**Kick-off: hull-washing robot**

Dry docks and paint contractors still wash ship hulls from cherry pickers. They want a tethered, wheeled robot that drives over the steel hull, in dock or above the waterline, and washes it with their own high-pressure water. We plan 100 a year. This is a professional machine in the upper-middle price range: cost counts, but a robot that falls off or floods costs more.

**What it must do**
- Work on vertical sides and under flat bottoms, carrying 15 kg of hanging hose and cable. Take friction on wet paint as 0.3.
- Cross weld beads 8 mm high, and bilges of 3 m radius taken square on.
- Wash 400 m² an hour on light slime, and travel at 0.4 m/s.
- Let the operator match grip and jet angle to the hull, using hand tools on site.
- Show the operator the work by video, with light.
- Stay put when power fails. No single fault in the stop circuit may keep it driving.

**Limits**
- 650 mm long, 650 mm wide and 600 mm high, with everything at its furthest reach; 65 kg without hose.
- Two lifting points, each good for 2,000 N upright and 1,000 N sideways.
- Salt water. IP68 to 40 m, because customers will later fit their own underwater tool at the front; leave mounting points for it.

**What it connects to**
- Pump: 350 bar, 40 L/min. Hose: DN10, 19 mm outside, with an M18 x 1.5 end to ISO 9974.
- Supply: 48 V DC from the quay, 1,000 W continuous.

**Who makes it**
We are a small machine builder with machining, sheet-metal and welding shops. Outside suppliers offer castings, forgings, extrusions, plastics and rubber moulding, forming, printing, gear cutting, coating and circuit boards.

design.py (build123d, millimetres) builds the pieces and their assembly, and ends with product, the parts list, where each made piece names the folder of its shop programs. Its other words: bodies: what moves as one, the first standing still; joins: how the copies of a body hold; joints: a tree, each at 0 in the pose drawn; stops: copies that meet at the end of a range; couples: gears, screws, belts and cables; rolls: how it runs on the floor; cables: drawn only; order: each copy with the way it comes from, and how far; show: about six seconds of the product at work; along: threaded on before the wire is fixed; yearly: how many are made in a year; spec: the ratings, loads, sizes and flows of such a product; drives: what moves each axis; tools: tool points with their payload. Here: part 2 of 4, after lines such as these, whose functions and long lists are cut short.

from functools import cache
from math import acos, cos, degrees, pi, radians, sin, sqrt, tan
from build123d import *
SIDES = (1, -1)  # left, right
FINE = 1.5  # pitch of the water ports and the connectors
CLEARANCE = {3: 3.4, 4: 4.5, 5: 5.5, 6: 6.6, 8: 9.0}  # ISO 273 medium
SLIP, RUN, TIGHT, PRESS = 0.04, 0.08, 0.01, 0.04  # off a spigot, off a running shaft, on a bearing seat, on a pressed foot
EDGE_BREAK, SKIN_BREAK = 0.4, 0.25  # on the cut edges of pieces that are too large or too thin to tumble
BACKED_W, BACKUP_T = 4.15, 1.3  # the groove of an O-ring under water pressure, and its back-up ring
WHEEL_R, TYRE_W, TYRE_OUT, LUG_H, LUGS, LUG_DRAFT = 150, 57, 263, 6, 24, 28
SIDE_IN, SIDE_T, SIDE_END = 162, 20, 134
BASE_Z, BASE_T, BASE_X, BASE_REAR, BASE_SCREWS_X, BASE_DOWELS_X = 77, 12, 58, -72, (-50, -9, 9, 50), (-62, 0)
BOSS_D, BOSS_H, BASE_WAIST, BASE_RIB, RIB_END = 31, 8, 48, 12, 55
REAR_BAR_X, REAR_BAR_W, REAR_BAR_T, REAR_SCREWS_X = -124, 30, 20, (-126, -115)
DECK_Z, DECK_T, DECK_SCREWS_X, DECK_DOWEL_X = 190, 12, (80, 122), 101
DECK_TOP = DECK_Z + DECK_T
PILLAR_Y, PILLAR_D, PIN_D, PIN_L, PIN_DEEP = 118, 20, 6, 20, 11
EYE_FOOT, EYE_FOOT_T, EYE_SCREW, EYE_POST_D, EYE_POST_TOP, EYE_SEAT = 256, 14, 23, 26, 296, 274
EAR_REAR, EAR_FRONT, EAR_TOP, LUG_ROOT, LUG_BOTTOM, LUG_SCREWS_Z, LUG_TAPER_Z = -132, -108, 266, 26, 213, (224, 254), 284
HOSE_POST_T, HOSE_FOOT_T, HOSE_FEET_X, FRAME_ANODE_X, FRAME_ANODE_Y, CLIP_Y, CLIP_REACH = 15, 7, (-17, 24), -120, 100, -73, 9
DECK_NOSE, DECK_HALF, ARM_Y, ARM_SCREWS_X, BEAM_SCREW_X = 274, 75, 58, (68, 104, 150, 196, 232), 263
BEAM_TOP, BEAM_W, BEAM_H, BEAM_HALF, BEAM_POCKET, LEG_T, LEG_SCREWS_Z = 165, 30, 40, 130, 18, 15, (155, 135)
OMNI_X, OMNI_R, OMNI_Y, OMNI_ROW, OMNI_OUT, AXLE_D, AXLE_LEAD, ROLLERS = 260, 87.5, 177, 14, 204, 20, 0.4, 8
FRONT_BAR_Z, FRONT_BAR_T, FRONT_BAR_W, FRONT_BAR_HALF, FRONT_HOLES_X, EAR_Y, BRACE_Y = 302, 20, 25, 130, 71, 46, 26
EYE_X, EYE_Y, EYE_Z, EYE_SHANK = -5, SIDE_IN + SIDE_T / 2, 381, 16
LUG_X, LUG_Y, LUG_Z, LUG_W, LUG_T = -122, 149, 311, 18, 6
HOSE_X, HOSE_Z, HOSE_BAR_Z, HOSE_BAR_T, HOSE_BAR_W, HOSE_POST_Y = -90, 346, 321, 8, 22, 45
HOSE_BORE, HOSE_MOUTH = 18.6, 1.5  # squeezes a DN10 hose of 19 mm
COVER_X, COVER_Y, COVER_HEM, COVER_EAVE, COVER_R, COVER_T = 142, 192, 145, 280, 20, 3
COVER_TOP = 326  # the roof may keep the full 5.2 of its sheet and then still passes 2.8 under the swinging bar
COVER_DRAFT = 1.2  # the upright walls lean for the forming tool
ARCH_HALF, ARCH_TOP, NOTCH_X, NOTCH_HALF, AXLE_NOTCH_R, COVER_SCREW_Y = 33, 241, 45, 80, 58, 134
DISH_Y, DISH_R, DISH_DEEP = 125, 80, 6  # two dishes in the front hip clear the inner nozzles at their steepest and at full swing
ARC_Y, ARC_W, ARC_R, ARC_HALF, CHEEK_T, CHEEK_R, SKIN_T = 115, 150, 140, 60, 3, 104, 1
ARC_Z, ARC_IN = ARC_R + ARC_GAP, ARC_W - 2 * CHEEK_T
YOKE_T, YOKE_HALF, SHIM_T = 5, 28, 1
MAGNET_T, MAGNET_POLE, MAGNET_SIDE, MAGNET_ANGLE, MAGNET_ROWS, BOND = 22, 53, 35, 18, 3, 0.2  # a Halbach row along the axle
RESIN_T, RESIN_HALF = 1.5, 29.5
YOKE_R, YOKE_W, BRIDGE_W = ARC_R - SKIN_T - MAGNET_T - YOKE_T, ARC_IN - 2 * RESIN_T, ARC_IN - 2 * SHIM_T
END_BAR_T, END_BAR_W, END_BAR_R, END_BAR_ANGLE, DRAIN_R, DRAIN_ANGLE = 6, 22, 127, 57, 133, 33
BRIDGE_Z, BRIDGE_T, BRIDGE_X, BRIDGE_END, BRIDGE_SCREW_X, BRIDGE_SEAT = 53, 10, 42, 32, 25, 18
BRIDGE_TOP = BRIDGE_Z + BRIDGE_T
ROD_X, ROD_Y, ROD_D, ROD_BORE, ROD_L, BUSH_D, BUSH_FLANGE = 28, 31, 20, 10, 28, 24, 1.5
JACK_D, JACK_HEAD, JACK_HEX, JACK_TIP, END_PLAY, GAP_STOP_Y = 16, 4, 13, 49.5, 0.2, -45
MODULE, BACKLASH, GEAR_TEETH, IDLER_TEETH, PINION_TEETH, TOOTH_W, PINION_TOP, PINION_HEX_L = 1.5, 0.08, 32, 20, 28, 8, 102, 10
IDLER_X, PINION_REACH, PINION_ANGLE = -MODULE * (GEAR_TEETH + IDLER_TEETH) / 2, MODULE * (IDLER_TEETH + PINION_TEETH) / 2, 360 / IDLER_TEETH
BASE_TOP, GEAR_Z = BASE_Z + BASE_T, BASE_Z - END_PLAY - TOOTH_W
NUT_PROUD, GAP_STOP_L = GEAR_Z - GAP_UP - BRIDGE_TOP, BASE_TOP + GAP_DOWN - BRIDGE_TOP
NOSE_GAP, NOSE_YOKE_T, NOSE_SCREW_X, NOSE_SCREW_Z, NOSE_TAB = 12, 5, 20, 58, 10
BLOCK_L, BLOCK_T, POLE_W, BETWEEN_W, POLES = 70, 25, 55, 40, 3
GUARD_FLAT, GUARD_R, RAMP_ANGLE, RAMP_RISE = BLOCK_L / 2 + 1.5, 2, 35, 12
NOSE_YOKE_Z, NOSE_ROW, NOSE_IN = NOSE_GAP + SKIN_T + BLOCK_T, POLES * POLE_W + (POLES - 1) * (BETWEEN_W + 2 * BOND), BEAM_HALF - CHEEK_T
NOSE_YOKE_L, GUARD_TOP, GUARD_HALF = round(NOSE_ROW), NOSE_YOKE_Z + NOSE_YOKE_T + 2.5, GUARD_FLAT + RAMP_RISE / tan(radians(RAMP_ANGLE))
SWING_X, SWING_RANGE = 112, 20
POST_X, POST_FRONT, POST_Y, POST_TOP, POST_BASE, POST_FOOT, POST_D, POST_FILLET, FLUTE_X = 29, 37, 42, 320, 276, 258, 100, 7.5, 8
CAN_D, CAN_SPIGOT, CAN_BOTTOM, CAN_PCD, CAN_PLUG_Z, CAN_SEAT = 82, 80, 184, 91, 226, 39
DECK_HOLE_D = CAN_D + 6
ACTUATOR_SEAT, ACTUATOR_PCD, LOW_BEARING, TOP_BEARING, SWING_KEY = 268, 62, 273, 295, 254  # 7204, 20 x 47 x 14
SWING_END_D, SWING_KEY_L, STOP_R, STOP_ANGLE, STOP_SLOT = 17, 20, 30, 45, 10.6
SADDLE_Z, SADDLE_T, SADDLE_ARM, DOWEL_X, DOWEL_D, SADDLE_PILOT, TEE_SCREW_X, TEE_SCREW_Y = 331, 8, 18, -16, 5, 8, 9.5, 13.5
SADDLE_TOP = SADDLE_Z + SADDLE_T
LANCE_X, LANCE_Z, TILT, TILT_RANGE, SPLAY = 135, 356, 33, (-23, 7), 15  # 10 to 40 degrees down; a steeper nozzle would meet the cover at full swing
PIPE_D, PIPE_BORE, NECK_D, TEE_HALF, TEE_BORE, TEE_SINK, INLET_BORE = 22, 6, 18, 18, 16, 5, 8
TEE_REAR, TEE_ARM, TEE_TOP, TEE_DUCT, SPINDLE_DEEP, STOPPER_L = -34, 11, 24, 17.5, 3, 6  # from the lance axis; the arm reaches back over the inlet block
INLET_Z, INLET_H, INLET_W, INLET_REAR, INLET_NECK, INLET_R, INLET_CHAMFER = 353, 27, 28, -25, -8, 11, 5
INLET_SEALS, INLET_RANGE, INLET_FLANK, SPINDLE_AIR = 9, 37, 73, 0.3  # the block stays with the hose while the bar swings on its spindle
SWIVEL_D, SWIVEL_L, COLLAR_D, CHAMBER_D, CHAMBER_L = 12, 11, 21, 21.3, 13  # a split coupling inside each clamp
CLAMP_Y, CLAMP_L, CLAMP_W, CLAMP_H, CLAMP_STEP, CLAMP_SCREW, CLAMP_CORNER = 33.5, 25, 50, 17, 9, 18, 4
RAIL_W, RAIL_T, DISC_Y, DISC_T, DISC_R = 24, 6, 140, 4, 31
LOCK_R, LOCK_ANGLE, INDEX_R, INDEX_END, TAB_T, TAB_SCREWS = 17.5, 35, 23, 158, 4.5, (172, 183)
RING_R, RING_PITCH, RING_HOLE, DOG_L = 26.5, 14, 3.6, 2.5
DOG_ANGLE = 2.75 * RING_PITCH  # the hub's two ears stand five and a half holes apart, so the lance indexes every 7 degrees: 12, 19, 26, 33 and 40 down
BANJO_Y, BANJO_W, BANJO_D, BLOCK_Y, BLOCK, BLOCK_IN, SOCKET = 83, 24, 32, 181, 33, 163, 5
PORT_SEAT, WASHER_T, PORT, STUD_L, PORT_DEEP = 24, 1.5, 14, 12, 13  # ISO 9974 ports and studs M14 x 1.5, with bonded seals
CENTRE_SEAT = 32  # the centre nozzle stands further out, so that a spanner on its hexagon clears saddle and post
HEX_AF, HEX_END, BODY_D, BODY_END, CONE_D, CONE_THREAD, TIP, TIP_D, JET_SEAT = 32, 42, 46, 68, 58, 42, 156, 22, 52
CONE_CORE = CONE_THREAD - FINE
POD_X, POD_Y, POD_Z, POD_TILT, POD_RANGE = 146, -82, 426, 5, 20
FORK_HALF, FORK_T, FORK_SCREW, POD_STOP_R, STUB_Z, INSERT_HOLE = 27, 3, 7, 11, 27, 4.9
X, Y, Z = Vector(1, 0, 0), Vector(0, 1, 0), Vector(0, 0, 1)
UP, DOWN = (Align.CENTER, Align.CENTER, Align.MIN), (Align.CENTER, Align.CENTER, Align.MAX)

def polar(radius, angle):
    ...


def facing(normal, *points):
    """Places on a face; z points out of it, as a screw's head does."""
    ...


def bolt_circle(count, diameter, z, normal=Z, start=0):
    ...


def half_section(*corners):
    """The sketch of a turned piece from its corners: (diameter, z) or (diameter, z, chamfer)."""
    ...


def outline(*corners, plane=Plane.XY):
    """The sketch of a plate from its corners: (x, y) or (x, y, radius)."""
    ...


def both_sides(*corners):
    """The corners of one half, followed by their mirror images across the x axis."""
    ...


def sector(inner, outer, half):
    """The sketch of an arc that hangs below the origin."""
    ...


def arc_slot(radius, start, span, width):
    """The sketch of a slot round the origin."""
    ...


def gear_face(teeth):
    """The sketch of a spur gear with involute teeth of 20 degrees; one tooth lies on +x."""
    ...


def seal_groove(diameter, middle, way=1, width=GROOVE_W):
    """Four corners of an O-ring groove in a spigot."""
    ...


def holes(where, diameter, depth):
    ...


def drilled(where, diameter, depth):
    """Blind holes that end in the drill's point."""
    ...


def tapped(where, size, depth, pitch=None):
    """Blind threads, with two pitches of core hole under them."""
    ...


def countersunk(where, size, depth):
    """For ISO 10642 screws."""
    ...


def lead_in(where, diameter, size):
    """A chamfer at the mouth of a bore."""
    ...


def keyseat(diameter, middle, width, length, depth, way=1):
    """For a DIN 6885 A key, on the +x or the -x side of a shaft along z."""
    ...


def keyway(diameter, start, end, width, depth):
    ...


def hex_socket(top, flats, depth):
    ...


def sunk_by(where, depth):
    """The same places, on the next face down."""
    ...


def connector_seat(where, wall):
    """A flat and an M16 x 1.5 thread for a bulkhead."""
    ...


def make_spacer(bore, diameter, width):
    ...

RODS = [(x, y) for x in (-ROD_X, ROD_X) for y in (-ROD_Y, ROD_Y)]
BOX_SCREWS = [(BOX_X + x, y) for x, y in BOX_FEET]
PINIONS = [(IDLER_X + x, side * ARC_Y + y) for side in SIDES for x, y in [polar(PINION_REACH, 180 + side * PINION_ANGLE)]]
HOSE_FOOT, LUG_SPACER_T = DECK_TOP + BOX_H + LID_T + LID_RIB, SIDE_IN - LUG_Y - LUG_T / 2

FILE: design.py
@cache
def make_base_plate():
    """Guides the two magnet arcs and bears their setting gears, which run under it between the bushes' bosses; two ribs join its halves"""
    mid, lobe, (pinion_x, pinion_y) = BASE_T / 2, JACK_D / 2 + 6, PINIONS[0]
    rods = [(x, side * ARC_Y + y) for side in SIDES for x, y in RODS]
    with BuildPart() as plate:
        with BuildSketch(Plane.XY.offset(-BOSS_H)):
            add(outline(*both_sides((-BASE_WAIST, 66, 15), (pinion_x - lobe, pinion_y - 10, 10), (pinion_x - lobe, pinion_y + 10, 10), (BASE_REAR, pinion_y + 26, 15), (BASE_REAR, SIDE_IN),
                                    (BASE_X, SIDE_IN), (BASE_X, 130, 15), (BASE_WAIST, 110, 15))))
            RectangleRounded(2 * (BASE_WAIST - BASE_RIB), 2 * RIB_END - 10, 15, mode=Mode.SUBTRACT)
        extrude(amount=BASE_T + BOSS_H)
        with BuildSketch() as relief:
            Rectangle(4 * BASE_X, 2 * SIDE_IN)
            Rectangle(4 * BASE_X, 2 * RIB_END, mode=Mode.SUBTRACT)
            with Locations(*rods):
                Circle(BOSS_D / 2, mode=Mode.SUBTRACT)
        extrude(relief.sketch, amount=-BOSS_H, mode=Mode.SUBTRACT)
        holes(facing(Z, *[(x, y, BASE_T) for x, y in rods]), BUSH_D, BASE_T + BOSS_H)
        holes(facing(Z, *[(x, y, BASE_T) for x, y in PINIONS]), JACK_D, BASE_T)
        for side in SIDES:
            jack = facing(Z, (0, side * ARC_Y, BASE_T))
            holes(jack + facing(Z, (IDLER_X, side * ARC_Y, BASE_T)), JACK_D, BASE_T)
            holes(jack, JACK_D + 9, JACK_HEAD)
            holes(facing(Z, (0, side * (ARC_Y + GAP_STOP_Y), BASE_T)), CLEARANCE[8], BASE_T)
            tapped(facing(Y * side, *[(x, side * SIDE_IN, mid) for x in BASE_SCREWS_X]), 6, 17)
            drilled(facing(Y * side, *[(x, side * SIDE_IN, mid) for x in BASE_DOWELS_X]), PIN_D - 2 * TIGHT, PIN_DEEP + 1)
    return plate.part


@cache
def make_rear_bar():
    """Carries the box, the frame's anodes and the cover's rear wall; its ends are milled to the frame's width"""
    mid = REAR_BAR_T / 2
    with BuildPart() as bar:
        Box(REAR_BAR_W, 2 * SIDE_IN, REAR_BAR_T, align=UP)
        holes(facing(Z, *[(x - REAR_BAR_X, y, REAR_BAR_T) for x, y in BOX_SCREWS[:2]]), CLEARANCE[6], REAR_BAR_T)
        for side in SIDES:
            tapped(facing(Y * side, *[(x - REAR_BAR_X, side * SIDE_IN, mid) for x in REAR_SCREWS_X]), 6, 17)
            tapped(facing(-X, (-REAR_BAR_W / 2, side * COVER_SCREW_Y, mid)), 4, 9)
            tapped(facing(-Z, (FRAME_ANODE_X - REAR_BAR_X, side * FRAME_ANODE_Y, 0)), 6, 8)
    return bar.part


@cache
def make_deck():
    wall, (foot_x, foot_y), outside, rear = COVER_X - COVER_T, BOX_SCREWS[3], SIDE_IN + SIDE_T, FRONT_HOLES_X - PILLAR_D / 2 - 1
    with BuildPart() as deck:
        extrude(outline(*both_sides((56, foot_y - 11, 6), (foot_x - 9, foot_y - 11, 5), (foot_x - 9, foot_y + 11, 5), (rear, foot_y + 11, 6), (rear, outside, 3), (SIDE_END - 2, outside),
                                    (wall, outside - 16), (wall, DECK_HALF, 3), (DECK_NOSE, DECK_HALF, 4))), amount=DECK_T, dir=Z)
        with BuildSketch():
            with Locations((SWING_X, 0)):
                Circle(DECK_HOLE_D / 2)
            with Locations((238, 0)):
                RectangleRounded(16, 66, 3)
            with Locations((198, 0)):
                RectangleRounded(36, 66, 8)
        extrude(amount=DECK_T, mode=Mode.SUBTRACT)
        chamfer(deck.edges().filter_by(Plane.XY), EDGE_BREAK)
        countersunk(facing(-Z, *[(x, y, 0) for x, y in BOX_SCREWS[2:]]), 6, DECK_T)
        for side in SIDES:
            holes(facing(Z, *[(x, side * EYE_Y, DECK_T) for x in DECK_SCREWS_X], (FRONT_HOLES_X, side * PILLAR_Y, DECK_T)), CLEARANCE[8], DECK_T)
            holes(facing(Z, (DECK_DOWEL_X, side * EYE_Y, DECK_T)), PIN_D + 2 * TIGHT, DECK_T)
            countersunk(facing(Z, *[(x, side * ARM_Y, DECK_T) for x in ARM_SCREWS_X]), 6, DECK_T)
            countersunk(facing(Z, (BEAM_SCREW_X, side * ARM_Y, DECK_T)), 8, DECK_T)
            holes(facing(Z, *[(260, side * y, DECK_T) for y in (6, 20)]), 6, DECK_T)  # for tools other than the spray bar
            tapped(facing(X, (wall, side * COVER_SCREW_Y, DECK_T / 2)), 4, 9)
    return deck.part


@cache
def make_arm():
    """Stands between deck and front beam, and runs back as a rib past the deck's hole for the swing unit; drawn in the robot's x and z."""
    rear = ARM_SCREWS_X[0] - 9
    with BuildPart() as arm:
        extrude(outline((rear, DECK_Z), (rear, DECK_Z - 20, 4), (SWING_X, BEAM_TOP), (DECK_NOSE, BEAM_TOP), (DECK_NOSE, DECK_Z)), amount=SIDE_T, dir=Z)
        tapped(facing(Y, *[(x, DECK_Z, SIDE_T / 2) for x in ARM_SCREWS_X]), 6, 15)
        holes(facing(Y, (BEAM_SCREW_X, DECK_Z, SIDE_T / 2)), CLEARANCE[8], DECK_Z - BEAM_TOP)
    return arm.part


@cache
def make_beam():
    with BuildPart() as beam:
        Box(BEAM_W, 2 * BEAM_HALF, BEAM_H, align=DOWN)
        with BuildSketch(Plane.YZ.offset(-BEAM_W / 2)):
            with Locations((0, -BEAM_H + 13)):
                SlotOverall(2 * BEAM_HALF - 60, 14)
        extrude(amount=BEAM_POCKET, mode=Mode.SUBTRACT)
        for side in SIDES:
            tapped(facing(Z, (BEAM_SCREW_X - OMNI_X, side * ARM_Y, 0)), 8, 15)
            tapped(facing(Z, (8, side * 89, 0)), 8, 12)  # for tools other than the spray bar
            tapped(facing(Z, (8, side * 76, 0), (8, side * 104, 0)), 4, 8)
            drilled(facing(-X, (-BEAM_W / 2, side * (BEAM_HALF - 10), -9)), 9, 5)  # for such a tool's locating pin
            tapped(facing(Y * side, *[(0, side * BEAM_HALF, z - BEAM_TOP) for z in LEG_SCREWS_Z]), 8, 17)
    return beam.part


@cache
def make_leg():
    """The nose magnet's case hangs on its foot"""
    toe, screws = NOSE_SCREW_X + NOSE_TAB, NOSE_SCREW_Z - OMNI_R
    half = [(toe, screws - NOSE_TAB, 5), (toe, screws + NOSE_TAB - 3, 8), (BEAM_W / 2, 0)]
    with BuildPart() as leg:
        with BuildSketch():
            add(outline(*half, *[(-x, *more) for x, *more in reversed(half)]))
            Circle(BEAM_W / 2 + 3)
            Rectangle(BEAM_W, BEAM_TOP - OMNI_R, align=(Align.CENTER, Align.MIN))
            Circle(AXLE_D / 2, mode=Mode.SUBTRACT)
        extrude(amount=LEG_T)
        lead_in(facing(-Z, (0, 0, 0)), AXLE_D, 0.8)
        countersunk(facing(Z, *[(0, z - OMNI_R, LEG_T) for z in LEG_SCREWS_Z]), 8, LEG_T)
        countersunk(facing(Z, *[(way * NOSE_SCREW_X, NOSE_SCREW_Z - OMNI_R, LEG_T) for way in SIDES]), 6, LEG_T)
    return leg.part


@cache
def make_pillar():
    """Holds the front bar over the deck"""
    height = FRONT_BAR_Z - DECK_TOP
    with BuildPart() as pillar:
        revolve(half_section((0, 0), (PILLAR_D, 0, 0.5), (PILLAR_D, height, 0.5), (0, height)), Axis.Z)
        tapped(facing(Z, (0, 0, height)) + facing(-Z, (0, 0, 0)), 8, 20)
    return pillar.part


@cache
def make_front_bar():
    """Its origin is the middle of the lower edge of its front face."""
    x = FRONT_HOLES_X - SWING_X + POST_X
    with BuildPart() as bar:
        Box(FRONT_BAR_W, 2 * FRONT_BAR_HALF, FRONT_BAR_T, align=(Align.MAX, Align.CENTER, Align.MIN))
        for side in SIDES:
            countersunk(facing(Z, (x, side * EAR_Y, FRONT_BAR_T)), 6, FRONT_BAR_T)
            countersunk(facing(Z, (x, side * PILLAR_Y, FRONT_BAR_T)), 8, FRONT_BAR_T)
            countersunk(facing(-X, (-FRONT_BAR_W, side * BRACE_Y, FRONT_BAR_T / 2)), 5, FRONT_BAR_W)
        tapped(facing(-X, (-FRONT_BAR_W, CLIP_Y, FRONT_BAR_T / 2)), 4, 8)
    return bar.part


@cache
def make_eye():
    ring, shank = EYE_Z - EYE_SEAT, EYE_SHANK - SLIP
    with BuildPart() as eye:
        revolve(half_section((0, -17), (12, -17, 1), (12, 0), (shank, 0, 0.5), (shank, ring - 38), (24, ring - 37), (24, ring - 31), (15, ring - 24), (0, ring - 24)), Axis.Z)
        with Locations((0, 0, ring)):
            Torus(25, 6, rotation=(0, 90, 0))
    return eye.part


@cache
def make_eye_post():
    """The eye's plain shank stands in its socket, so a pull across the eye doesn't bend the thread"""
    height = EYE_POST_TOP - EYE_FOOT
    with BuildPart() as post:
        with BuildSketch():
            RectangleRounded(2 * EYE_SCREW + 18, EYE_POST_D + 1, 8)
        extrude(amount=EYE_FOOT_T)
        Cylinder(EYE_POST_D / 2, height, align=UP)
        top = facing(Z, (0, 0, height))
        holes(top, 12, height)
        holes(top, EYE_SHANK, EYE_POST_TOP - EYE_SEAT)
        lead_in(top, EYE_SHANK, 0.5)
        holes(facing(Z, *[(way * EYE_SCREW, 0, EYE_FOOT_T) for way in SIDES]), CLEARANCE[8], EYE_FOOT_T)
    return post.part


@cache
def make_tether_lug():
    """Takes the tether's strain-relief grip; drawn in the robot's x and z, wider under the cover"""
    half = [(LUG_ROOT / 2, LUG_BOTTOM, 4), (LUG_ROOT / 2, EAR_TOP), (LUG_W / 2, LUG_TAPER_Z), (LUG_W / 2, LUG_Z)]
    with BuildPart() as lug:
        with BuildSketch():
            add(outline(*half, *[(-x, *more) for x, *more in reversed(half)]))
            with Locations((0, LUG_Z)):
                Circle(LUG_W / 2)
        extrude(amount=LUG_T)
        holes(facing(Z, (0, LUG_Z, LUG_T)), 8, LUG_T)
        holes(facing(Z, *[(0, z, LUG_T) for z in LUG_SCREWS_Z]), CLEARANCE[8], LUG_T)
    return lug.part


@cache
def make_lug_spacer():
    """Between a tether lug and its side plate"""
    with BuildPart() as spacer:
        with BuildSketch():
            with Locations((0, LUG_BOTTOM)):
                RectangleRounded(20, EAR_TOP - LUG_BOTTOM, 4, align=(Align.CENTER, Align.MIN))
        extrude(amount=LUG_SPACER_T)
        holes(facing(Z, *[(0, z, LUG_SPACER_T) for z in LUG_SCREWS_Z]), CLEARANCE[8], LUG_SPACER_T)
    return spacer.part


@cache
def make_hose_post():
    """Stands on two screws along a rib of the lid, against a pull on the hose; drawn in the robot's x and z"""
    height, half, (rear, front), mid = HOSE_BAR_Z - HOSE_FOOT, HOSE_BAR_W / 2, HOSE_FEET_X, HOSE_POST_T / 2
    with BuildPart() as post:
        extrude(outline((rear - 6, 0), (front + 7, 0), (front + 7, HOSE_FOOT_T, 1), (front - 8, HOSE_FOOT_T, 2), (half, height), (2 - half, height), (2 - half, HOSE_FOOT_T, 2), (rear - 6, HOSE_FOOT_T, 1)),
                amount=HOSE_POST_T, dir=Z)
        tapped(facing(Y, (0, height, mid)), 6, 14)
        holes(facing(Y, *[(x, HOSE_FOOT_T, mid) for x in HOSE_FEET_X]), CLEARANCE[6], HOSE_FOOT_T)
    return post.part


def hose_way():
    """Half of the hose's bore, with a bell mouth at each end."""
    half, mouth = HOSE_BAR_W / 2, HOSE_BORE + 2 * HOSE_MOUTH
    revolve(half_section((0, -half), (mouth, -half), (HOSE_BORE, HOSE_MOUTH - half), (HOSE_BORE, half - HOSE_MOUTH), (mouth, half), (0, half)), Axis.Z, mode=Mode.SUBTRACT)


@cache
def make_hose_bar():
    """The hose clamp's seat, with a foot at each end; z runs along the hose."""
    sole, foot, end = HOSE_BAR_Z - HOSE_Z, HOSE_BAR_Z + HOSE_BAR_T - HOSE_Z, HOSE_POST_Y + 9
    half = [(end, sole), (end, foot, 1), (CLAMP_W / 2, foot, 7), (CLAMP_W / 2, 0)]
    with BuildPart() as bar:
        extrude(outline(*half, *[(-x, *more) for x, *more in reversed(half)]), amount=HOSE_BAR_W / 2, both=True)
        hose_way()
        countersunk(facing(Y, *[(side * HOSE_POST_Y, foot, 0) for side in SIDES]), 6, HOSE_BAR_T)
        tapped(facing(Y, *[(side * CLAMP_SCREW, 0, 0) for side in SIDES]), 5, 13)
    return bar.part


def cap_face():
    """The sketch of a clamp's cap, without its bore."""
    half, crown = CLAMP_W / 2, RAIL_W / 2 - 2
    return outline((half, 0), (half, CLAMP_STEP, 2), (crown, CLAMP_STEP, 3.5), (crown, CLAMP_H), (-crown, CLAMP_H), (-crown, CLAMP_STEP, 3.5), (-half, CLAMP_STEP, 2), (-half, 0))


@cache
def make_hose_cap():
    with BuildPart() as cap:
        extrude(cap_face(), amount=HOSE_BAR_W / 2, both=True)
        hose_way()
        holes(facing(Y, *[(side * CLAMP_SCREW, CLAMP_STEP, 0) for side in SIDES]), CLEARANCE[5], CLAMP_STEP)
    return cap.part


# ---------------------------------------------------------------- cover

def flare(z):
    """How far the walls stand out at a height; they touch the frame at the deck's top."""
    return (DECK_TOP - z) * tan(radians(COVER_DRAFT))


COVER_SCREWS = [at for side in SIDES for way, z in ((-1, DECK_TOP - REAR_BAR_T / 2), (1, DECK_Z + DECK_T / 2))
                for at in facing(X * way, (way * (COVER_X + flare(z - 3)), side * COVER_SCREW_Y, z))]


@cache
def cover_body(inset, hem=COVER_HEM):
    """A box with a hipped roof, dished under the inner nozzles, all edges rounded, that far inside the cover's face."""
    eave, top = COVER_EAVE - COVER_R * tan(radians(22.5)), COVER_TOP - COVER_R
    ahead, above = polar(COVER_R + DISH_R - DISH_DEEP, 45)
    with BuildPart() as body:
        for z, more in ((COVER_HEM - 30, flare(COVER_HEM - 30)), (eave, flare(eave)), (top, eave - top)):
            with BuildSketch(Plane.XY.offset(z)):
                Rectangle(2 * (COVER_X - COVER_R + more), 2 * (COVER_Y - COVER_R + more))
        loft(ruled=True)
        with Locations(*[(COVER_X - COVER_R + flare(eave) + ahead, side * DISH_Y, eave + above) for side in SIDES]):
            Sphere(COVER_R + DISH_R, mode=Mode.SUBTRACT)
        offset(amount=COVER_R - inset, kind=Kind.ARC)
        split(bisect_by=Plane.XY.offset(hem))
    return body.part


@cache
def cover_openings():
    """The sketches of what is routed out from above, from the rear and from both sides."""
    with BuildSketch() as roof:
        with Locations((NOTCH_X, 0)):
            RectangleRounded(2 * COVER_X, 2 * NOTCH_HALF, 5, align=(Align.MIN, Align.CENTER))
        with Locations((HOSE_X, 0)):
            RectangleRounded(28, 2 * HOSE_POST_Y + 23, 4)
        for side in SIDES:
            with Locations((EYE_X, side * (EYE_Y - 3))):
                Ellipse(20, 17)
            with Locations((LUG_X, side * LUG_Y)):
                SlotOverall(28, LUG_T + 3)
    hem = COVER_HEM - 10
    arch = outline((-90, hem), (-90, COVER_HEM), (-ARCH_HALF, COVER_HEM, 30), (-ARCH_HALF, ARCH_TOP, ARCH_HALF - 1), (ARCH_HALF, ARCH_TOP, ARCH_HALF - 1),
                   (ARCH_HALF, COVER_HEM, 30), (90, COVER_HEM), (90, hem))
    with BuildSketch() as axle:
        with Locations((0, WHEEL_R - 10)):
            SlotCenterToCenter(20, 2 * AXLE_NOTCH_R, rotation=90)
    return roof.sketch, arch, axle.sketch


@cache
def make_cover():
    roof, arch, axle = cover_openings()
    outside, inside = cover_body(0), cover_body(COVER_T)
    with BuildPart() as cover:
        add(outside)
        add(inside, mode=Mode.SUBTRACT)
        extrude(roof, amount=COVER_TOP + 1, mode=Mode.SUBTRACT)
        extrude(Plane.YZ * arch, amount=COVER_X + 5, dir=-X, mode=Mode.SUBTRACT)
        extrude(Plane.XZ * axle, amount=COVER_Y + 5, both=True, mode=Mode.SUBTRACT)
        holes(sunk_by(COVER_SCREWS, -1), CLEARANCE[4], COVER_T + 2)
    return cover.part


# ---------------------------------------------------------------- magnet arcs; z runs along the axle, -y toward the hull

MAGNET_STEP = MAGNET_ANGLE + degrees(BOND / YOKE_R)
BRIDGE_SCREWS = [(x, BRIDGE_Z + BRIDGE_T / 2 - ARC_Z) for x in (-BRIDGE_SCREW_X, BRIDGE_SCREW_X)]
ARC_ENDS = [Location(Plane((*polar(END_BAR_R, 270 + way * END_BAR_ANGLE), 0), x_dir=(*polar(1, 270 + way * END_BAR_ANGLE), 0), z_dir=(*polar(1, 270 + way * (END_BAR_ANGLE + 90)), 0))) for way in (-1, 1)]


@cache
def make_yoke():
    """Has no hole or screw: the magnets' pull presses the potted block into the case, whose welds carry it to the cheeks"""
    with BuildPart() as yoke:
        extrude(sector(YOKE_R, YOKE_R + YOKE_T, YOKE_HALF), amount=YOKE_W / 2, both=True)
    return yoke.part


@cache
def make_magnet(length):
    with BuildPart() as magnet:
        extrude(sector(YOKE_R + YOKE_T, YOKE_R + YOKE_T + MAGNET_T, MAGNET_ANGLE / 2), amount=length / 2, both=True)
    return magnet.part


def bridge_holes(thickness):
    holes(facing(Z, *[(x, y, thickness) for x, y in BRIDGE_SCREWS]), CLEARANCE[5], thickness)


@cache
def make_shim():
    """The bridge drops into the welded case with 2 of play; two shims, picked from sheets of 0.5 to 1.5, then fill it"""
    with BuildPart() as shim:
        with BuildSketch():
            with Locations((0, BRIDGE_SCREWS[0][1])):
                RectangleRounded(2 * BRIDGE_END, BRIDGE_T, 2)
        extrude(amount=SHIM_T)
        bridge_holes(SHIM_T)
    return shim.part


@cache
def make_arc_potting():
    """Poured from cheek to cheek under a former, round the magnets as they lie on the skin; with the welded case it shuts yoke and magnets off from the sea on every side"""
    back, row = YOKE_R + YOKE_T, MAGNET_POLE + MAGNET_SIDE / 2 + BOND
    with BuildPart() as resin:
        extrude(sector(YOKE_R - RESIN_T, ARC_R - SKIN_T, RESIN_HALF), amount=ARC_IN / 2, both=True)
        extrude(sector(YOKE_R, back, YOKE_HALF), amount=YOKE_W / 2, both=True, mode=Mode.SUBTRACT)
        extrude(sector(back, back + MAGNET_T, MAGNET_ROWS * MAGNET_STEP / 2), amount=row, both=True, mode=Mode.SUBTRACT)
    return resin.part


@cache
def make_skin():
    with BuildPart() as skin:
        extrude(sector(ARC_R - SKIN_T, ARC_R, ARC_HALF), amount=ARC_IN / 2, both=True)
        chamfer(skin.edges().filter_by(Axis.Z), SKIN_BREAK)
    return skin.part


@cache
def make_cheek():
    with BuildPart() as cheek:
        with BuildSketch():
            add(sector(CHEEK_R, ARC_R, ARC_HALF))
            with Locations((0, BRIDGE_TOP + 1 - ARC_Z)):
                Rectangle(2 * (BRIDGE_X + 6), 2 * BRIDGE_T + 1, align=(Align.CENTER, Align.MAX))
        extrude(amount=CHEEK_T)
        holes(facing(Z, *[(*polar(DRAIN_R, 270 + way * DRAIN_ANGLE), CHEEK_T) for way in SIDES]), 7, CHEEK_T)
        bridge_holes(CHEEK_T)
    return cheek.part


@cache
def make_end_bar():
    """Stiffens the case's ramp at its end; the rear one takes the anode."""
    with BuildPart() as bar:
        with BuildSketch():
            RectangleRounded(END_BAR_W, ARC_IN, 2)
        extrude(amount=END_BAR_T)
        holes(facing(Z, (0, 0, END_BAR_T)), 6, END_BAR_T)
    return bar.part


@cache
def make_anode():
    with BuildPart() as anode:
        revolve(half_section((0, -END_BAR_T), (6, -END_BAR_T, 0.5), (6, 0), (12, 0), (12, 16), (32, 16, 2), (32, 28, 3), (0, 28)), Axis.Z)
    return anode.part


@cache
def make_bridge():
    """Joins the cheeks, and takes the jack nut, the guide rods and the gap's stop"""
    half, shoulder = BRIDGE_W / 2, ROD_Y + BRIDGE_X - ROD_X
    with BuildPart() as bridge:
        extrude(outline(*both_sides((-BRIDGE_X, shoulder, 8), (-BRIDGE_END, half), (BRIDGE_END, half), (BRIDGE_X, shoulder, 8))), amount=BRIDGE_T, dir=Z)
        holes(facing(Z, *[(x, y, BRIDGE_T) for x, y in [(0, 0), *RODS]]), BRIDGE_SEAT, BRIDGE_T)
        holes(facing(Z, (0, GAP_STOP_Y, BRIDGE_T)), 6, BRIDGE_T)
        for side in SIDES:
            tapped(facing(Y * side, *[(x, side * half, BRIDGE_T / 2) for x, _ in BRIDGE_SCREWS]), 5, 14.5)
    return bridge.part


@cache
def make_jack_nut():
    with BuildPart() as nut:
        revolve(half_section((12, -4), (25, -4, 0.5), (25, 0), (BRIDGE_SEAT + PRESS, 0), (BRIDGE_SEAT + PRESS, BRIDGE_T + NUT_PROUD, 0.5), (12, BRIDGE_T + NUT_PROUD)), Axis.Z)
    return nut.part


def hexagon(start, length):
    """Mills six flats on a shank."""
    with BuildSketch(Plane.XY.offset(start)) as flats:
        Circle(JACK_D)
        RegularPolygon(JACK_HEX / 2, 6, major_radius=False, mode=Mode.SUBTRACT)
    extrude(flats.sketch, amount=length, mode=Mode.SUBTRACT)


@cache
def make_jack_screw():
    """Hangs from its head in the base plate; its hexagon takes the gear, with end play under the plate, and its thread locks itself under the magnets' pull"""
    top, shank = BASE_TOP, JACK_D - RUN
    with BuildPart() as screw:
        revolve(half_section((0, JACK_TIP), (12, JACK_TIP, 1.2), (12, GEAR_Z - 3.15), (9.4, GEAR_Z - 3.15), (9.4, GEAR_Z), (shank, GEAR_Z), (shank, top - JACK_HEAD),
                             (JACK_D + 8, top - JACK_HEAD), (JACK_D + 8, top, 0.5), (0, top)), Axis.Z)
        hexagon(GEAR_Z, TOOTH_W)
    return screw.part


@cache
def make_jack_gear():
    with BuildPart() as gear:
        extrude(gear_face(GEAR_TEETH), amount=TOOTH_W)
        with BuildSketch():
            RegularPolygon(JACK_HEX / 2 + SLIP, 6, major_radius=False)
        extrude(amount=TOOTH_W, mode=Mode.SUBTRACT)
    return gear.part


def stemmed_gear(teeth, top):
    """A gear under the base plate, whose stem runs in it. Groove: DIN 471 circlip 16."""
    shank = JACK_D - RUN
    extrude(Plane.XY.offset(GEAR_Z) * gear_face(teeth), amount=TOOTH_W, dir=Z)
    revolve(half_section((0, GEAR_Z), (shank, GEAR_Z), (shank, BASE_TOP), (15.2, BASE_TOP), (15.2, BASE_TOP + 1.3), (shank, BASE_TOP + 1.3), (shank, top, 0.8), (0, top)), Axis.Z)


@cache
def make_jack_idler():
    """Carries the drive out from under the wheel drive's flange"""
    with BuildPart() as idler:
        stemmed_gear(IDLER_TEETH, BASE_TOP + 3.5)
    return idler.part


@cache
def make_jack_pinion():
    """Stands clear behind the wheel drive, with 80 of headroom for a socket and ratchet, which come in under the cover's hem; a turn is 1.5 of gap"""
    with BuildPart() as pinion:
        stemmed_gear(PINION_TEETH, PINION_TOP)
        hexagon(PINION_TOP - PINION_HEX_L, PINION_HEX_L)
    return pinion.part


@cache
def make_guide_rod():
    """Pressed into the bridge up to its shoulder; its bore drains it"""
    foot, rod_d = BRIDGE_SEAT + PRESS, ROD_D - SLIP
    with BuildPart() as rod:
        revolve(half_section((ROD_BORE, -BRIDGE_T), (foot, -BRIDGE_T, 0.5), (foot, 0), (rod_d, 0), (rod_d, ROD_L, 1), (ROD_BORE, ROD_L)), Axis.Z)
    return rod.part


@cache
def make_gap_stop():
    """Its head lands on the base plate at the least gap."""
    with BuildPart() as screw:
        revolve(half_section((0, -9.5), (6, -9.5, 0.6), (6, 0), (8 - SLIP, 0), (8 - SLIP, GAP_STOP_L), (13, GAP_STOP_L), (13, GAP_STOP_L + 5.5, 0.6), (0, GAP_STOP_L + 5.5)), Axis.Z)
        hex_socket(GAP_STOP_L + 5.5, 4, 3.3)
    return screw.part


@cache
def make_guide_bush():
    bore, seat, top = ROD_D + 0.12, BUSH_D + 0.08, BASE_T + BOSS_H
    with BuildPart() as bush:
        revolve(half_section((bore, -BUSH_FLANGE, 0.5), (BUSH_D + 3, -BUSH_FLANGE), (BUSH_D + 3, 0), (seat, 0), (seat, top, 0.5), (bore, top, 0.3)), Axis.Z)
    return bush.part


# ---------------------------------------------------------------- nose magnet; its origin lies on the hull under the omni axle

@cache
def make_nose_yoke():
    with BuildPart() as yoke:
        with Locations((0, 0, NOSE_YOKE_Z)):
            Box(BLOCK_L, NOSE_YOKE_L, NOSE_YOKE_T, align=UP)
    return yoke.part


@cache
def make_nose_magnet(width):
    with BuildPart() as magnet:
        Box(BLOCK_L, width, BLOCK_T, align=DOWN)
    return magnet.part


def tray_face(inset, top, plane=Plane.XZ):
    """The sketch of the guard's tray, that far inside its face: a floor, and a ramp and a wall at the front and at the rear."""
    half = [(GUARD_FLAT - inset * tan(radians(RAMP_ANGLE / 2)), NOSE_GAP + inset, GUARD_R + SKIN_T - inset),
            (GUARD_HALF - inset, NOSE_GAP + RAMP_RISE + inset * tan(radians(45 - RAMP_ANGLE / 2)), GUARD_R + SKIN_T - inset), (GUARD_HALF - inset, top)]
    return outline(*half, *[(-x, *more) for x, *more in reversed(half)], plane=plane)


@cache
def make_nose_guard():
    """Rides up over what is higher than the gap; the resin behind it backs the ramps."""
    with BuildPart() as guard:
        extrude(tray_face(0, GUARD_TOP), amount=NOSE_IN, both=True)
        chamfer(guard.edges().filter_by(Axis.Y).group_by(Axis.Z)[-1], EDGE_BREAK)
        extrude(tray_face(SKIN_T, GUARD_TOP + 1), amount=BEAM_HALF, both=True, mode=Mode.SUBTRACT)
    return guard.part

@cache
def make_nose_cheek():
    """Welded to each end of the guard, it makes a tub of it; its tab is screwed to a leg above the resin."""
    tab = NOSE_SCREW_X + NOSE_TAB
    with BuildPart() as cheek:
        with BuildSketch():
            add(tray_face(0, GUARD_TOP, Plane.XY))
            with Locations((0, NOSE_SCREW_Z + NOSE_TAB - 2)):
                RectangleRounded(2 * tab, 3 * NOSE_TAB, 5, align=(Align.CENTER, Align.MAX))
        extrude(amount=CHEEK_T, dir=Z)
        holes(facing(Z, *[(way * NOSE_SCREW_X, NOSE_SCREW_Z, CHEEK_T) for way in SIDES]), CLEARANCE[6], CHEEK_T)
    return cheek.part


@cache
def make_nose_potting():
    """Poured round the magnets as they lie in the tub; with it, it shuts yoke and magnets off from the sea on every side."""
    with BuildPart() as resin:
        extrude(tray_face(SKIN_T, GUARD_TOP), amount=NOSE_IN, both=True)
        with Locations((0, 0, NOSE_YOKE_Z)):
            Box(BLOCK_L, NOSE_YOKE_L, NOSE_YOKE_T, align=UP, mode=Mode.SUBTRACT)
            Box(BLOCK_L, NOSE_ROW, BLOCK_T, align=DOWN, mode=Mode.SUBTRACT)
    return resin.part


# ---------------------------------------------------------------- swing unit

CAN_SCREWS = bolt_circle(6, CAN_PCD, POST_FOOT - 8, -Z)
ACTUATOR_SCREWS = bolt_circle(4, ACTUATOR_PCD, ACTUATOR_SEAT - 6, -Z, 45)
CAN_PLUG = facing(Y, (0, CAN_SEAT, CAN_PLUG_Z))
TEE_SCREWS, STOP_AT = [(TEE_SCREW_X, side * TEE_SCREW_Y) for side in SIDES], polar(STOP_R, STOP_ANGLE)
SWING_SHOULDER = TOP_BEARING + 14


@cache
def make_post():
    """Seats: seal 25 x 37 x 7, two 7204, the actuator's pilot, the can."""
    ear_x = FRONT_HOLES_X - SWING_X
    ears = outline(*both_sides((ear_x - 11, EAR_Y + 9, 9), (ear_x + 7, EAR_Y + 9, 9), (-15, POST_Y, 10), (-7, POST_Y)))
    with BuildPart() as post:
        with BuildSketch(mode=Mode.PRIVATE) as foot:
            Circle(POST_D / 2)
            add(ears)
            fillet(foot.vertices().filter_by(lambda v: abs(Vector(v).length - POST_D / 2) < 0.01 and v.X < 0), POST_FILLET)
        extrude(Plane.XY.offset(POST_FOOT) * foot.sketch, amount=POST_BASE - POST_FOOT)
        extrude(Plane.XY.offset(POST_BASE) * ears, amount=FRONT_BAR_Z - POST_BASE)
        with BuildSketch(Plane.XY.offset(POST_BASE)):
            add(outline(*both_sides((-POST_X, POST_Y, 10), (POST_FRONT, POST_Y, 16))))
            with Locations((FLUTE_X, POST_Y + 8), (FLUTE_X, -POST_Y - 8)):
                Circle(12, mode=Mode.SUBTRACT)
        extrude(amount=POST_TOP - POST_BASE)
        revolve(half_section((0, POST_FOOT), (CAN_SPIGOT + 2, POST_FOOT), (CAN_SPIGOT, POST_FOOT + 1), (CAN_SPIGOT, ACTUATOR_SEAT), (48, ACTUATOR_SEAT), (47, ACTUATOR_SEAT + 0.5),
                             (47, SWING_SHOULDER), (32, SWING_SHOULDER), (32, POST_TOP - 7), (37, POST_TOP - 7), (37, POST_TOP - 0.5), (38, POST_TOP), (0, POST_TOP)), Axis.Z, mode=Mode.SUBTRACT)
        extrude(Plane.XY.offset(POST_TOP) * arc_slot(STOP_R, STOP_ANGLE - SWING_RANGE, 2 * SWING_RANGE, STOP_SLOT), amount=6, dir=-Z, mode=Mode.SUBTRACT)
        tapped(sunk_by(CAN_SCREWS, 8), 4, 10)
        tapped(sunk_by(ACTUATOR_SCREWS, 6), 4, 11.5)
        tapped(facing(Z, *[(ear_x, side * EAR_Y, FRONT_BAR_Z) for side in SIDES]), 6, 17)
        tapped(facing(-X, *[(-POST_X, side * BRACE_Y, FRONT_BAR_Z + FRONT_BAR_T / 2) for side in SIDES]), 5, 11.5)
    return post.part


@cache
def make_can():
    """Seals the swing actuator"""
    spigot = CAN_SPIGOT - SLIP
    with BuildPart() as can:
        revolve(half_section((0, CAN_BOTTOM), (CAN_D, CAN_BOTTOM, 2), (CAN_D, POST_FOOT - 8), (POST_D, POST_FOOT - 8, 0.5), (POST_D, POST_FOOT, 0.5), (spigot, POST_FOOT),
                             *seal_groove(spigot, POST_FOOT + 4), (spigot, POST_FOOT + 8, 0.8), (72, POST_FOOT + 8), (72, POST_FOOT - 4), (67, POST_FOOT - 4),
                             (67, CAN_BOTTOM + 6), (0, CAN_BOTTOM + 6)), Axis.Z)
        holes(CAN_SCREWS, CLEARANCE[4], 8)
        connector_seat(CAN_PLUG, 9)
    return can.part


@cache
def make_swing_shaft():
    """Its flange is the splash cap of the seal, whose land is hard-chromed. Seats: two 7204, lock nut KM4 (M20 x 1)"""
    seat, nut, end, tip = 20 + TIGHT, LOW_BEARING - 7, SWING_END_D - SLIP, SWING_KEY - SWING_KEY_L / 2 - 1.5
    with BuildPart() as shaft:
        revolve(half_section((0, tip), (end, tip, 0.5), (end, nut), (20, nut, 0.8), (20, LOW_BEARING), (17.8, LOW_BEARING), (17.8, LOW_BEARING + 2), (seat, LOW_BEARING + 2),
                             (seat, SWING_SHOULDER), (25 - SLIP, SWING_SHOULDER, 0.8), (25 - SLIP, POST_TOP + 1), (42, POST_TOP + 1, 0.5), (42, SADDLE_Z, 0.5), (SADDLE_PILOT - SLIP, SADDLE_Z),
                             (SADDLE_PILOT - SLIP, SADDLE_Z + SADDLE_T / 2, 0.5), (0, SADDLE_Z + SADDLE_T / 2)), Axis.Z)
        keyseat(SWING_END_D, SWING_KEY, 5, SWING_KEY_L, 3)
        holes(facing(Z, (DOWEL_X, 0, SADDLE_Z)), DOWEL_D - 2 * TIGHT, SADDLE_Z - POST_TOP - 1)
        tapped(facing(Z, *[(x, y, SADDLE_Z) for x, y in TEE_SCREWS]), 5, 7.2)
    return shaft.part


def make_stop_sleeve():
    """Braces the screw whose head runs in the post's groove"""
    return make_spacer(6.2, 16, SADDLE_Z - POST_TOP - 1)


def make_swing_inner_spacer():
    return make_spacer(20.2, 27, TOP_BEARING - LOW_BEARING - 14)


def make_swing_outer_spacer():
    return make_spacer(41, 46.8, TOP_BEARING - LOW_BEARING - 14)


@cache
def make_lock_nut():
    with BuildPart() as nut:
        revolve(half_section((20, 0), (32, 0), (32, 4), (26, 6), (20, 6)), Axis.Z)
        with PolarLocations(16, 4):
            Box(4, 4, 12, mode=Mode.SUBTRACT)
    return nut.part


@cache
def make_swing_actuator():
    with BuildPart() as case:
        revolve(half_section((0, 197), (44, 197, 1), (44, 209), (50, 209), (50, 238), (54, 238), (54, ACTUATOR_SEAT - 6), (70, ACTUATOR_SEAT - 6), (70, ACTUATOR_SEAT), (47 - SLIP, ACTUATOR_SEAT),
                             (47 - SLIP, LOW_BEARING, 0.5), (40, LOW_BEARING), (40, 265), (30.4, 265), (30.4, 242), (0, 242)), Axis.Z)
        holes(ACTUATOR_SCREWS, CLEARANCE[4], 6)
    return case.part


@cache
def make_swing_output():
    with BuildPart() as output:
        revolve(half_section((SWING_END_D, 242.2), (30, 242.2), (30, 265), (SWING_END_D, 265, 0.5)), Axis.Z)
        keyway(SWING_END_D, 242, 265, 5, 2.3)
    return output.part


# ---------------------------------------------------------------- spray bar; a lance's z runs outward along its pipe, x along its jets

OFFSET = LANCE_X - SWING_X
JET = Vector(cos(radians(SPLAY)), 0, sin(radians(SPLAY)))
CENTRE_JET = Vector(*polar(1, -TILT))
DISC_SCREWS = [(-7, CLAMP_H + RAIL_T / 2), (7, CLAMP_H + RAIL_T / 2), (10 - CLAMP_W / 2, SADDLE_Z + SADDLE_T / 2 - LANCE_Z)]
LOCK_AT, DOG_AT, SWIVEL_SEAL = 180 - TILT + LOCK_ANGLE, 180 - TILT + DOG_ANGLE, CLAMP_Y - SWIVEL_L / 2 - 1
STOPPERS = facing(-X, (TEE_REAR, TEE_DUCT, 0)) + facing(-Y, (0, SADDLE_TOP - LANCE_Z, 0))


@cache
def make_saddle():
    near, far = CLAMP_Y - CLAMP_L / 2, CLAMP_Y + CLAMP_L / 2
    rear, front = OFFSET - CLAMP_W / 2, OFFSET + CLAMP_W / 2
    with BuildPart() as saddle:
        extrude(outline(*both_sides((-22, TEE_HALF, 5), (rear, near + 8, 5), (rear, DISC_Y), (rear + SADDLE_ARM, DISC_Y), (rear + SADDLE_ARM, far, 4), (front, far, 2), (front, near, 2),
                                    (OFFSET + 4, near, 3))), amount=SADDLE_T, dir=Z)
        holes(facing(Z, (0, 0, SADDLE_T)), SADDLE_PILOT, SADDLE_T)
        holes(facing(Z, (DOWEL_X, 0, SADDLE_T)), DOWEL_D + 0.1, SADDLE_T)
        holes(facing(Z, *[(x, y, SADDLE_T) for x, y in TEE_SCREWS]), CLEARANCE[5], SADDLE_T)
        holes(facing(Z, (*STOP_AT, SADDLE_T)), 6, SADDLE_T)
        for side in SIDES:
            holes(facing(Z, *[(OFFSET + x, side * CLAMP_Y, SADDLE_T) for x in (-CLAMP_SCREW, CLAMP_SCREW)]), 5, SADDLE_T)
            tapped(facing(Y * side, (OFFSET + DISC_SCREWS[2][0], side * DISC_Y, SADDLE_T / 2)), 3, 8)
    return saddle.part


def clamp_corners():
    """Chamfers the four upright corners of a seat or a cap."""
    with BuildSketch(Plane.XZ) as plan:
        Rectangle(CLAMP_W, CLAMP_L)
        chamfer(plan.vertices(), CLAMP_CORNER)
    extrude(plan.sketch, amount=CLAMP_H, both=True, mode=Mode.INTERSECT)


@cache
def make_clamp_seat():
    """With its cap it hooks the collars of stub and lance together against the water's thrust. z runs along the bore."""
    half = CLAMP_W / 2
    with BuildPart() as seat:
        with BuildSketch():
            add(outline((-half, 0), (-half, -CLAMP_H), (half, -CLAMP_H), (half, 0)))
            Circle(NECK_D / 2, mode=Mode.SUBTRACT)
        extrude(amount=CLAMP_L / 2, both=True)
        clamp_corners()
        Cylinder(CHAMBER_D / 2, CHAMBER_L, mode=Mode.SUBTRACT)
        holes(facing(Y, (-CLAMP_SCREW, 0, 0), (CLAMP_SCREW, 0, 0)), CLEARANCE[5], CLAMP_H)
    return seat.part


@cache
def make_clamp_cap():
    with BuildPart() as cap:
        with BuildSketch():
            add(cap_face())
            Circle(NECK_D / 2, mode=Mode.SUBTRACT)
        extrude(amount=CLAMP_L / 2, both=True)
        clamp_corners()
        Cylinder(CHAMBER_D / 2, CHAMBER_L, mode=Mode.SUBTRACT)
        holes(facing(Y, (-CLAMP_SCREW, CLAMP_STEP, 0), (CLAMP_SCREW, CLAMP_STEP, 0)), CLEARANCE[5], CLAMP_STEP)
        holes(facing(Y, (0, CLAMP_H, 0)), 5, CLAMP_H)
    return cap.part


@cache
def make_rail():
    """Reaches from a clamp to its index disc; either one takes the pod's fork."""
    start = CLAMP_Y - CLAMP_L / 2
    with BuildPart() as rail:
        extrude(outline((-RAIL_W / 2, start, 2), (RAIL_W / 2, start, 2), (RAIL_W / 2, DISC_Y), (-RAIL_W / 2, DISC_Y)), amount=RAIL_T, dir=Z)
        countersunk(facing(Z, (0, CLAMP_Y, RAIL_T)), 5, RAIL_T)
        holes(facing(Z, *[(0, -POD_Y + y, RAIL_T) for y in (-FORK_SCREW, FORK_SCREW)]), 4, RAIL_T)
        tapped(facing(Y, *[(x, DISC_Y, RAIL_T / 2) for x, _ in DISC_SCREWS[:2]]), 3, 8)
    return rail.part


@cache
def make_index_disc():
    """Open to the front, so that it slips over the welded lance; flat below, where it swings over the cover."""
    with BuildPart() as disc:
        with BuildSketch():
            Circle(DISC_R)
            with Locations((0, SADDLE_Z - LANCE_Z)):
                Rectangle(2 * DISC_R, DISC_R, align=(Align.CENTER, Align.MAX), mode=Mode.SUBTRACT)
            with Locations((DISC_R / 2, 0)):
                SlotCenterToCenter(DISC_R, PIPE_D + 0.4, mode=Mode.SUBTRACT)
            add(arc_slot(LOCK_R, LOCK_AT - TILT_RANGE[1], TILT_RANGE[1] - TILT_RANGE[0], 5.3), mode=Mode.SUBTRACT)
        extrude(amount=DISC_T)
        holes(facing(Z, *[(*polar(RING_R, DOG_AT + k * RING_PITCH), DISC_T) for k in (*range(-10, 3), 9, 10)]), RING_HOLE, DISC_T)
        countersunk(facing(Z, *[(x, y, DISC_T) for x, y in DISC_SCREWS]) + facing(-Z, *[(x, y, 0) for x, y in DISC_SCREWS]), 3, DISC_T)
    return disc.part


@cache
def make_index_hub():
    """Its tab is screwed to the end block. A dog screw in one of its ears engages the disc's ring of holes, and the lock screw then takes the play out."""
    start, ears = DISC_Y + DISC_T, [180 + side * DOG_ANGLE for side in SIDES]
    with BuildPart() as hub:
        with BuildSketch(Plane.XY.offset(start)) as face:
            Circle(INDEX_R)
            for angle in ears:
                with Locations(polar(RING_R / 2, angle)):
                    SlotCenterToCenter(RING_R, 9, rotation=angle)
            fillet(face.vertices().filter_by(lambda v: abs(Vector(v).length - INDEX_R) < 0.01 and v.X < 0), 4.5)
            with Locations((INDEX_R / 2, 0)):
                SlotCenterToCenter(INDEX_R, PIPE_D + 0.4, mode=Mode.SUBTRACT)
        extrude(amount=INDEX_END - start)
        with BuildSketch(Plane.XY.offset(INDEX_END)):
            with Locations((-BLOCK / 2, 0)):
                RectangleRounded(TAB_T, 13, 1, align=(Align.MAX, Align.CENTER))
        extrude(amount=TAB_SCREWS[1] + 6.5 - INDEX_END)
        holes(facing(Z, *[(*polar(LOCK_R, 180 + side * LOCK_ANGLE), INDEX_END) for side in SIDES], *[(*polar(RING_R, angle), INDEX_END) for angle in ears]), 5, INDEX_END - start)
        countersunk(facing(-X, *[(-BLOCK / 2 - TAB_T, 0, z) for z in TAB_SCREWS]), 4, TAB_T)
    return hub.part


@cache
def make_tee():
    """Drawn in the robot's x and z about the lance axis. Two plugged drillings lead the water from the spindle under its arm down to the cross bore.
    Its screws clamp two solid webs, one each side of the inlet block, which stops against them"""
    face, across, floor = CENTRE_JET * CENTRE_SEAT, Vector(*polar(1, 90 - TILT)), SADDLE_TOP - LANCE_Z
    low, high, flank = face - across * 12, face + across * 13, Vector(INLET_NECK, INLET_W / 2).rotate(Axis.Z, -INLET_RANGE)
    with BuildPart() as tee:
        extrude(outline((-OFFSET, floor), (6.5, floor, 7.5), (low.X, low.Y), (high.X, high.Y), (10, TEE_TOP), (TEE_REAR, TEE_TOP, 2), (TEE_REAR, TEE_ARM), (-OFFSET, TEE_ARM)), amount=TEE_HALF, both=True)
        with BuildSketch(Plane((-OFFSET, floor, 0), x_dir=X, z_dir=Y)):
            add(outline(*both_sides((0, TEE_HALF), (flank.X, TEE_HALF), (flank.X, flank.Y), polar(INLET_R, INLET_FLANK - INLET_RANGE))))
            Circle(INLET_R + SPINDLE_AIR)
        extrude(amount=TEE_ARM - floor, dir=Y, mode=Mode.SUBTRACT)
        holes(facing(Z, (0, 0, TEE_HALF)), TEE_BORE, 2 * TEE_HALF)
        spindle, outlet = facing(-Y, (-OFFSET, TEE_ARM, 0)), facing(CENTRE_JET, face)
        holes(spindle, SWIVEL_D, SPINDLE_DEEP)
        drilled(spindle, PIPE_BORE - 0.5, TEE_DUCT - TEE_ARM)
        drilled(STOPPERS[:1], PIPE_BORE, 4 - TEE_REAR)
        drilled(STOPPERS[1:], PIPE_BORE - 0.5, TEE_DUCT - floor)
        holes(STOPPERS[1:], PIPE_BORE, -floor)
        holes(outlet, PORT, PORT_DEEP)
        holes(outlet, PORT - FINE, CENTRE_SEAT)
        holes(facing(Y, *[(x - OFFSET, TEE_TOP, y) for x, y in TEE_SCREWS]), CLEARANCE[5], TEE_TOP - floor)
        with BuildSketch(Plane((-OFFSET, TEE_TOP, 0), x_dir=X, z_dir=Y)):
            with Locations(*[(TEE_SCREW_X, side * (TEE_SCREW_Y + 5)) for side in SIDES]):
                SlotCenterToCenter(10, 10, rotation=90)
        extrude(amount=TEE_SINK, dir=-Y, mode=Mode.SUBTRACT)
    return tee.part


@cache
def make_spindle():
    """Brazed into the tee's arm on the swing axis; its foot stands in the saddle with its shoulder clear, so no screw loads it. Each groove takes an O-ring and its back-up ring; its z is the robot's"""
    foot, land, shoulder, top = SADDLE_PILOT - SLIP, SWIVEL_D - SLIP, SADDLE_TOP + SPINDLE_AIR, LANCE_Z + TEE_ARM + SPINDLE_DEEP
    with BuildPart() as spindle:
        revolve(half_section((0, SADDLE_TOP - 3.5), (foot, SADDLE_TOP - 3.5, 0.5), (foot, shoulder), (land, shoulder, 0.5), *seal_groove(land, INLET_Z - INLET_SEALS, width=BACKED_W),
                             *seal_groove(land, INLET_Z + INLET_SEALS, width=BACKED_W), (land, top, 0.3), (0, top)), Axis.Z)
        drilled(facing(Z, (0, 0, top)), PIPE_BORE, top - INLET_Z + 3)
        holes(facing(-X, (-SWIVEL_D / 2, 0, INLET_Z)), 5.5, SWIVEL_D / 2)
    return spindle.part


@cache
def make_inlet_block():
    """The swivel's housing; its origin lies on the swing axis, level with the hose. Inlet: ISO 9974 port M18 x 1.5."""
    with BuildPart() as block:
        with BuildSketch(Plane.YZ.offset(INLET_REAR)) as end:
            Rectangle(INLET_W, INLET_H)
            chamfer(end.vertices(), INLET_CHAMFER)
        extrude(amount=INLET_NECK - INLET_REAR)
        with BuildSketch(Plane.XY.offset(-INLET_H / 2)):
            Circle(INLET_R)
            add(outline(*both_sides((INLET_NECK, INLET_W / 2), polar(INLET_R, INLET_FLANK))))
        extrude(amount=INLET_H)
        holes(facing(Z, (0, 0, INLET_H / 2)), SWIVEL_D, INLET_H)
        lead_in(facing(Z, (0, 0, INLET_H / 2)), SWIVEL_D, 0.8)
        Cylinder(SWIVEL_D / 2 + 0.5, INLET_BORE + 1, mode=Mode.SUBTRACT)  # a seal passes the port's edge untouched
        port = facing(-X, (INLET_REAR, 0, 0))
        tapped(port, 18, 12, FINE)
        holes(port, INLET_BORE, -INLET_REAR)
    return block.part


@cache
def make_stub():
    """Welded into the tee; a lance turns in its socket"""
    pilot, neck, near, collar, end = TEE_BORE - SLIP, NECK_D - SLIP, CLAMP_Y - CLAMP_L / 2 - 0.5, CLAMP_Y - CHAMBER_L / 2 + 0.05, CLAMP_Y - 0.1
    floor = end - SWIVEL_L - 0.5
    with BuildPart() as stub:
        revolve(half_section((INLET_BORE, TEE_HALF - 6), (pilot, TEE_HALF - 6, 0.5), (pilot, TEE_HALF), (PIPE_D, TEE_HALF), (PIPE_D, near), (neck, near), (neck, collar), (COLLAR_D, collar),
                             (COLLAR_D, end, 0.5), (SWIVEL_D, end, 0.8), (SWIVEL_D, floor), (INLET_BORE, floor)), Axis.Z)
    return stub.part


@cache
def make_pipe():
    """Its spigot, with an O-ring and a back-up ring, and its collar lie inside the clamp"""
    spigot, neck, start, collar, far = SWIVEL_D - SLIP, NECK_D - SLIP, CLAMP_Y + 0.1, CLAMP_Y + CHAMBER_L / 2 - 0.05, CLAMP_Y + CLAMP_L / 2 + 0.5
    with BuildPart() as pipe:
        revolve(half_section((PIPE_BORE, start - SWIVEL_L), (spigot, start - SWIVEL_L, 0.8), *seal_groove(spigot, SWIVEL_SEAL, width=BACKED_W), (spigot, start), (COLLAR_D, start, 0.5), (COLLAR_D, collar),
                             (neck, collar), (neck, far), (PIPE_D, far), (PIPE_D, BLOCK_IN + SOCKET, 0.5), (PIPE_BORE, BLOCK_IN + SOCKET)), Axis.Z)
        holes(facing(X, (PIPE_D / 2, 0, BANJO_Y + 2.5)), 5.5, PIPE_D / 2)
    return pipe.part


def nozzle_port(root, reach):
    """The splayed face and the M14 x 1.5 port of an inner or an outer nozzle."""
    seat = Vector(0, 0, root) + JET * PORT_SEAT
    split(bisect_by=Plane(seat, z_dir=-JET))
    holes(facing(JET, seat), PORT, reach)
    return facing(JET, seat)


@cache
def make_banjo():
    """Feeds an inner nozzle from the pipe."""
    middle = BANJO_Y + 3
    with BuildPart() as banjo:
        with BuildSketch(Plane.XY.offset(middle)):
            add(outline(*both_sides((-BANJO_D / 2, BANJO_D / 2, BANJO_D / 2 - 0.5), (6, BANJO_D / 2, 8), (18, 12, 8), (PORT_SEAT + 8, 12))))
            Circle((PIPE_D + 0.1) / 2, mode=Mode.SUBTRACT)
        extrude(amount=BANJO_W / 2 + 2, both=True)
        nozzle_port(BANJO_Y, PORT_SEAT - 6)
    return banjo.part


@cache
def make_end_block():
    """Closes the pipe and feeds an outer nozzle."""
    with BuildPart() as block:
        with Locations((-BLOCK / 2, 0, BLOCK_IN)):
            Box(BLOCK + 15, BLOCK, BLOCK + 2, align=(Align.MIN, Align.CENTER, Align.MIN))
        port = nozzle_port(BLOCK_Y, PORT_DEEP)
        tapped(port, PORT, PORT_DEEP, FINE)
        drilled(port, 5.5, PORT_SEAT - 1)
        inlet = facing(-Z, (0, 0, BLOCK_IN))
        holes(inlet, PIPE_D + 0.1, SOCKET)
        drilled(inlet, PIPE_BORE, BLOCK_Y - BLOCK_IN + 3)
        tapped(facing(-X, *[(-BLOCK / 2, 0, z) for z in TAB_SCREWS]), 4, 7)
    return block.part


@cache
def make_nozzle_body():
    """A nozzle's z runs along its jet from the lance axis. A collar between head and undercut centres the bonded seal."""
    face = PORT_SEAT + WASHER_T
    with BuildPart() as body:
        revolve(half_section((6, face - STUD_L), (PORT, face - STUD_L, 1), (PORT, PORT_SEAT - 2), (11.8, PORT_SEAT - 2), (11.8, PORT_SEAT), (PORT, PORT_SEAT),
                             (PORT, face), (HEX_AF + 5, face, 2), (HEX_AF + 5, HEX_END), (BODY_D, HEX_END, 1.5),
                             (BODY_D, BODY_END), (CONE_THREAD - 2.2, BODY_END), (CONE_THREAD - 2.2, BODY_END + 2.5), (CONE_THREAD, BODY_END + 2.5), (CONE_THREAD, BODY_END + 10, 1),
                             (35, BODY_END + 10), (35, JET_SEAT), (6, JET_SEAT)), Axis.Z)
        tapped(facing(Z, (0, 0, JET_SEAT)), PORT, PORT_DEEP, FINE)
        with BuildSketch(Plane.XY.offset(face)):
            Circle(BODY_D)
            RegularPolygon(HEX_AF / 2, 6, major_radius=False, mode=Mode.SUBTRACT)
        extrude(amount=HEX_END - face, mode=Mode.SUBTRACT)
    return body.part


@cache
def make_nozzle_cone():
    """Guards the rotary jet."""
    bead, collar, relief = BODY_END + 8, BODY_END + 22, BODY_END + 10
    with BuildPart() as cone:
        revolve(half_section((CONE_THREAD, BODY_END), (CONE_D, BODY_END, 3), (CONE_D, bead), (CONE_D - 3, bead), (CONE_D - 3, bead + 2), (CONE_D, bead + 2), (CONE_D, collar), (TIP_D, TIP, 2),
                             (16, TIP), (16, TIP - 22), (26, TIP - 22), (CONE_CORE, BODY_END + 34), (CONE_CORE, relief + 4.15), (CONE_THREAD + 0.5, relief + 4.15),
                             (CONE_THREAD + 0.5, relief), (CONE_THREAD, relief)), Axis.Z)
    return cone.part
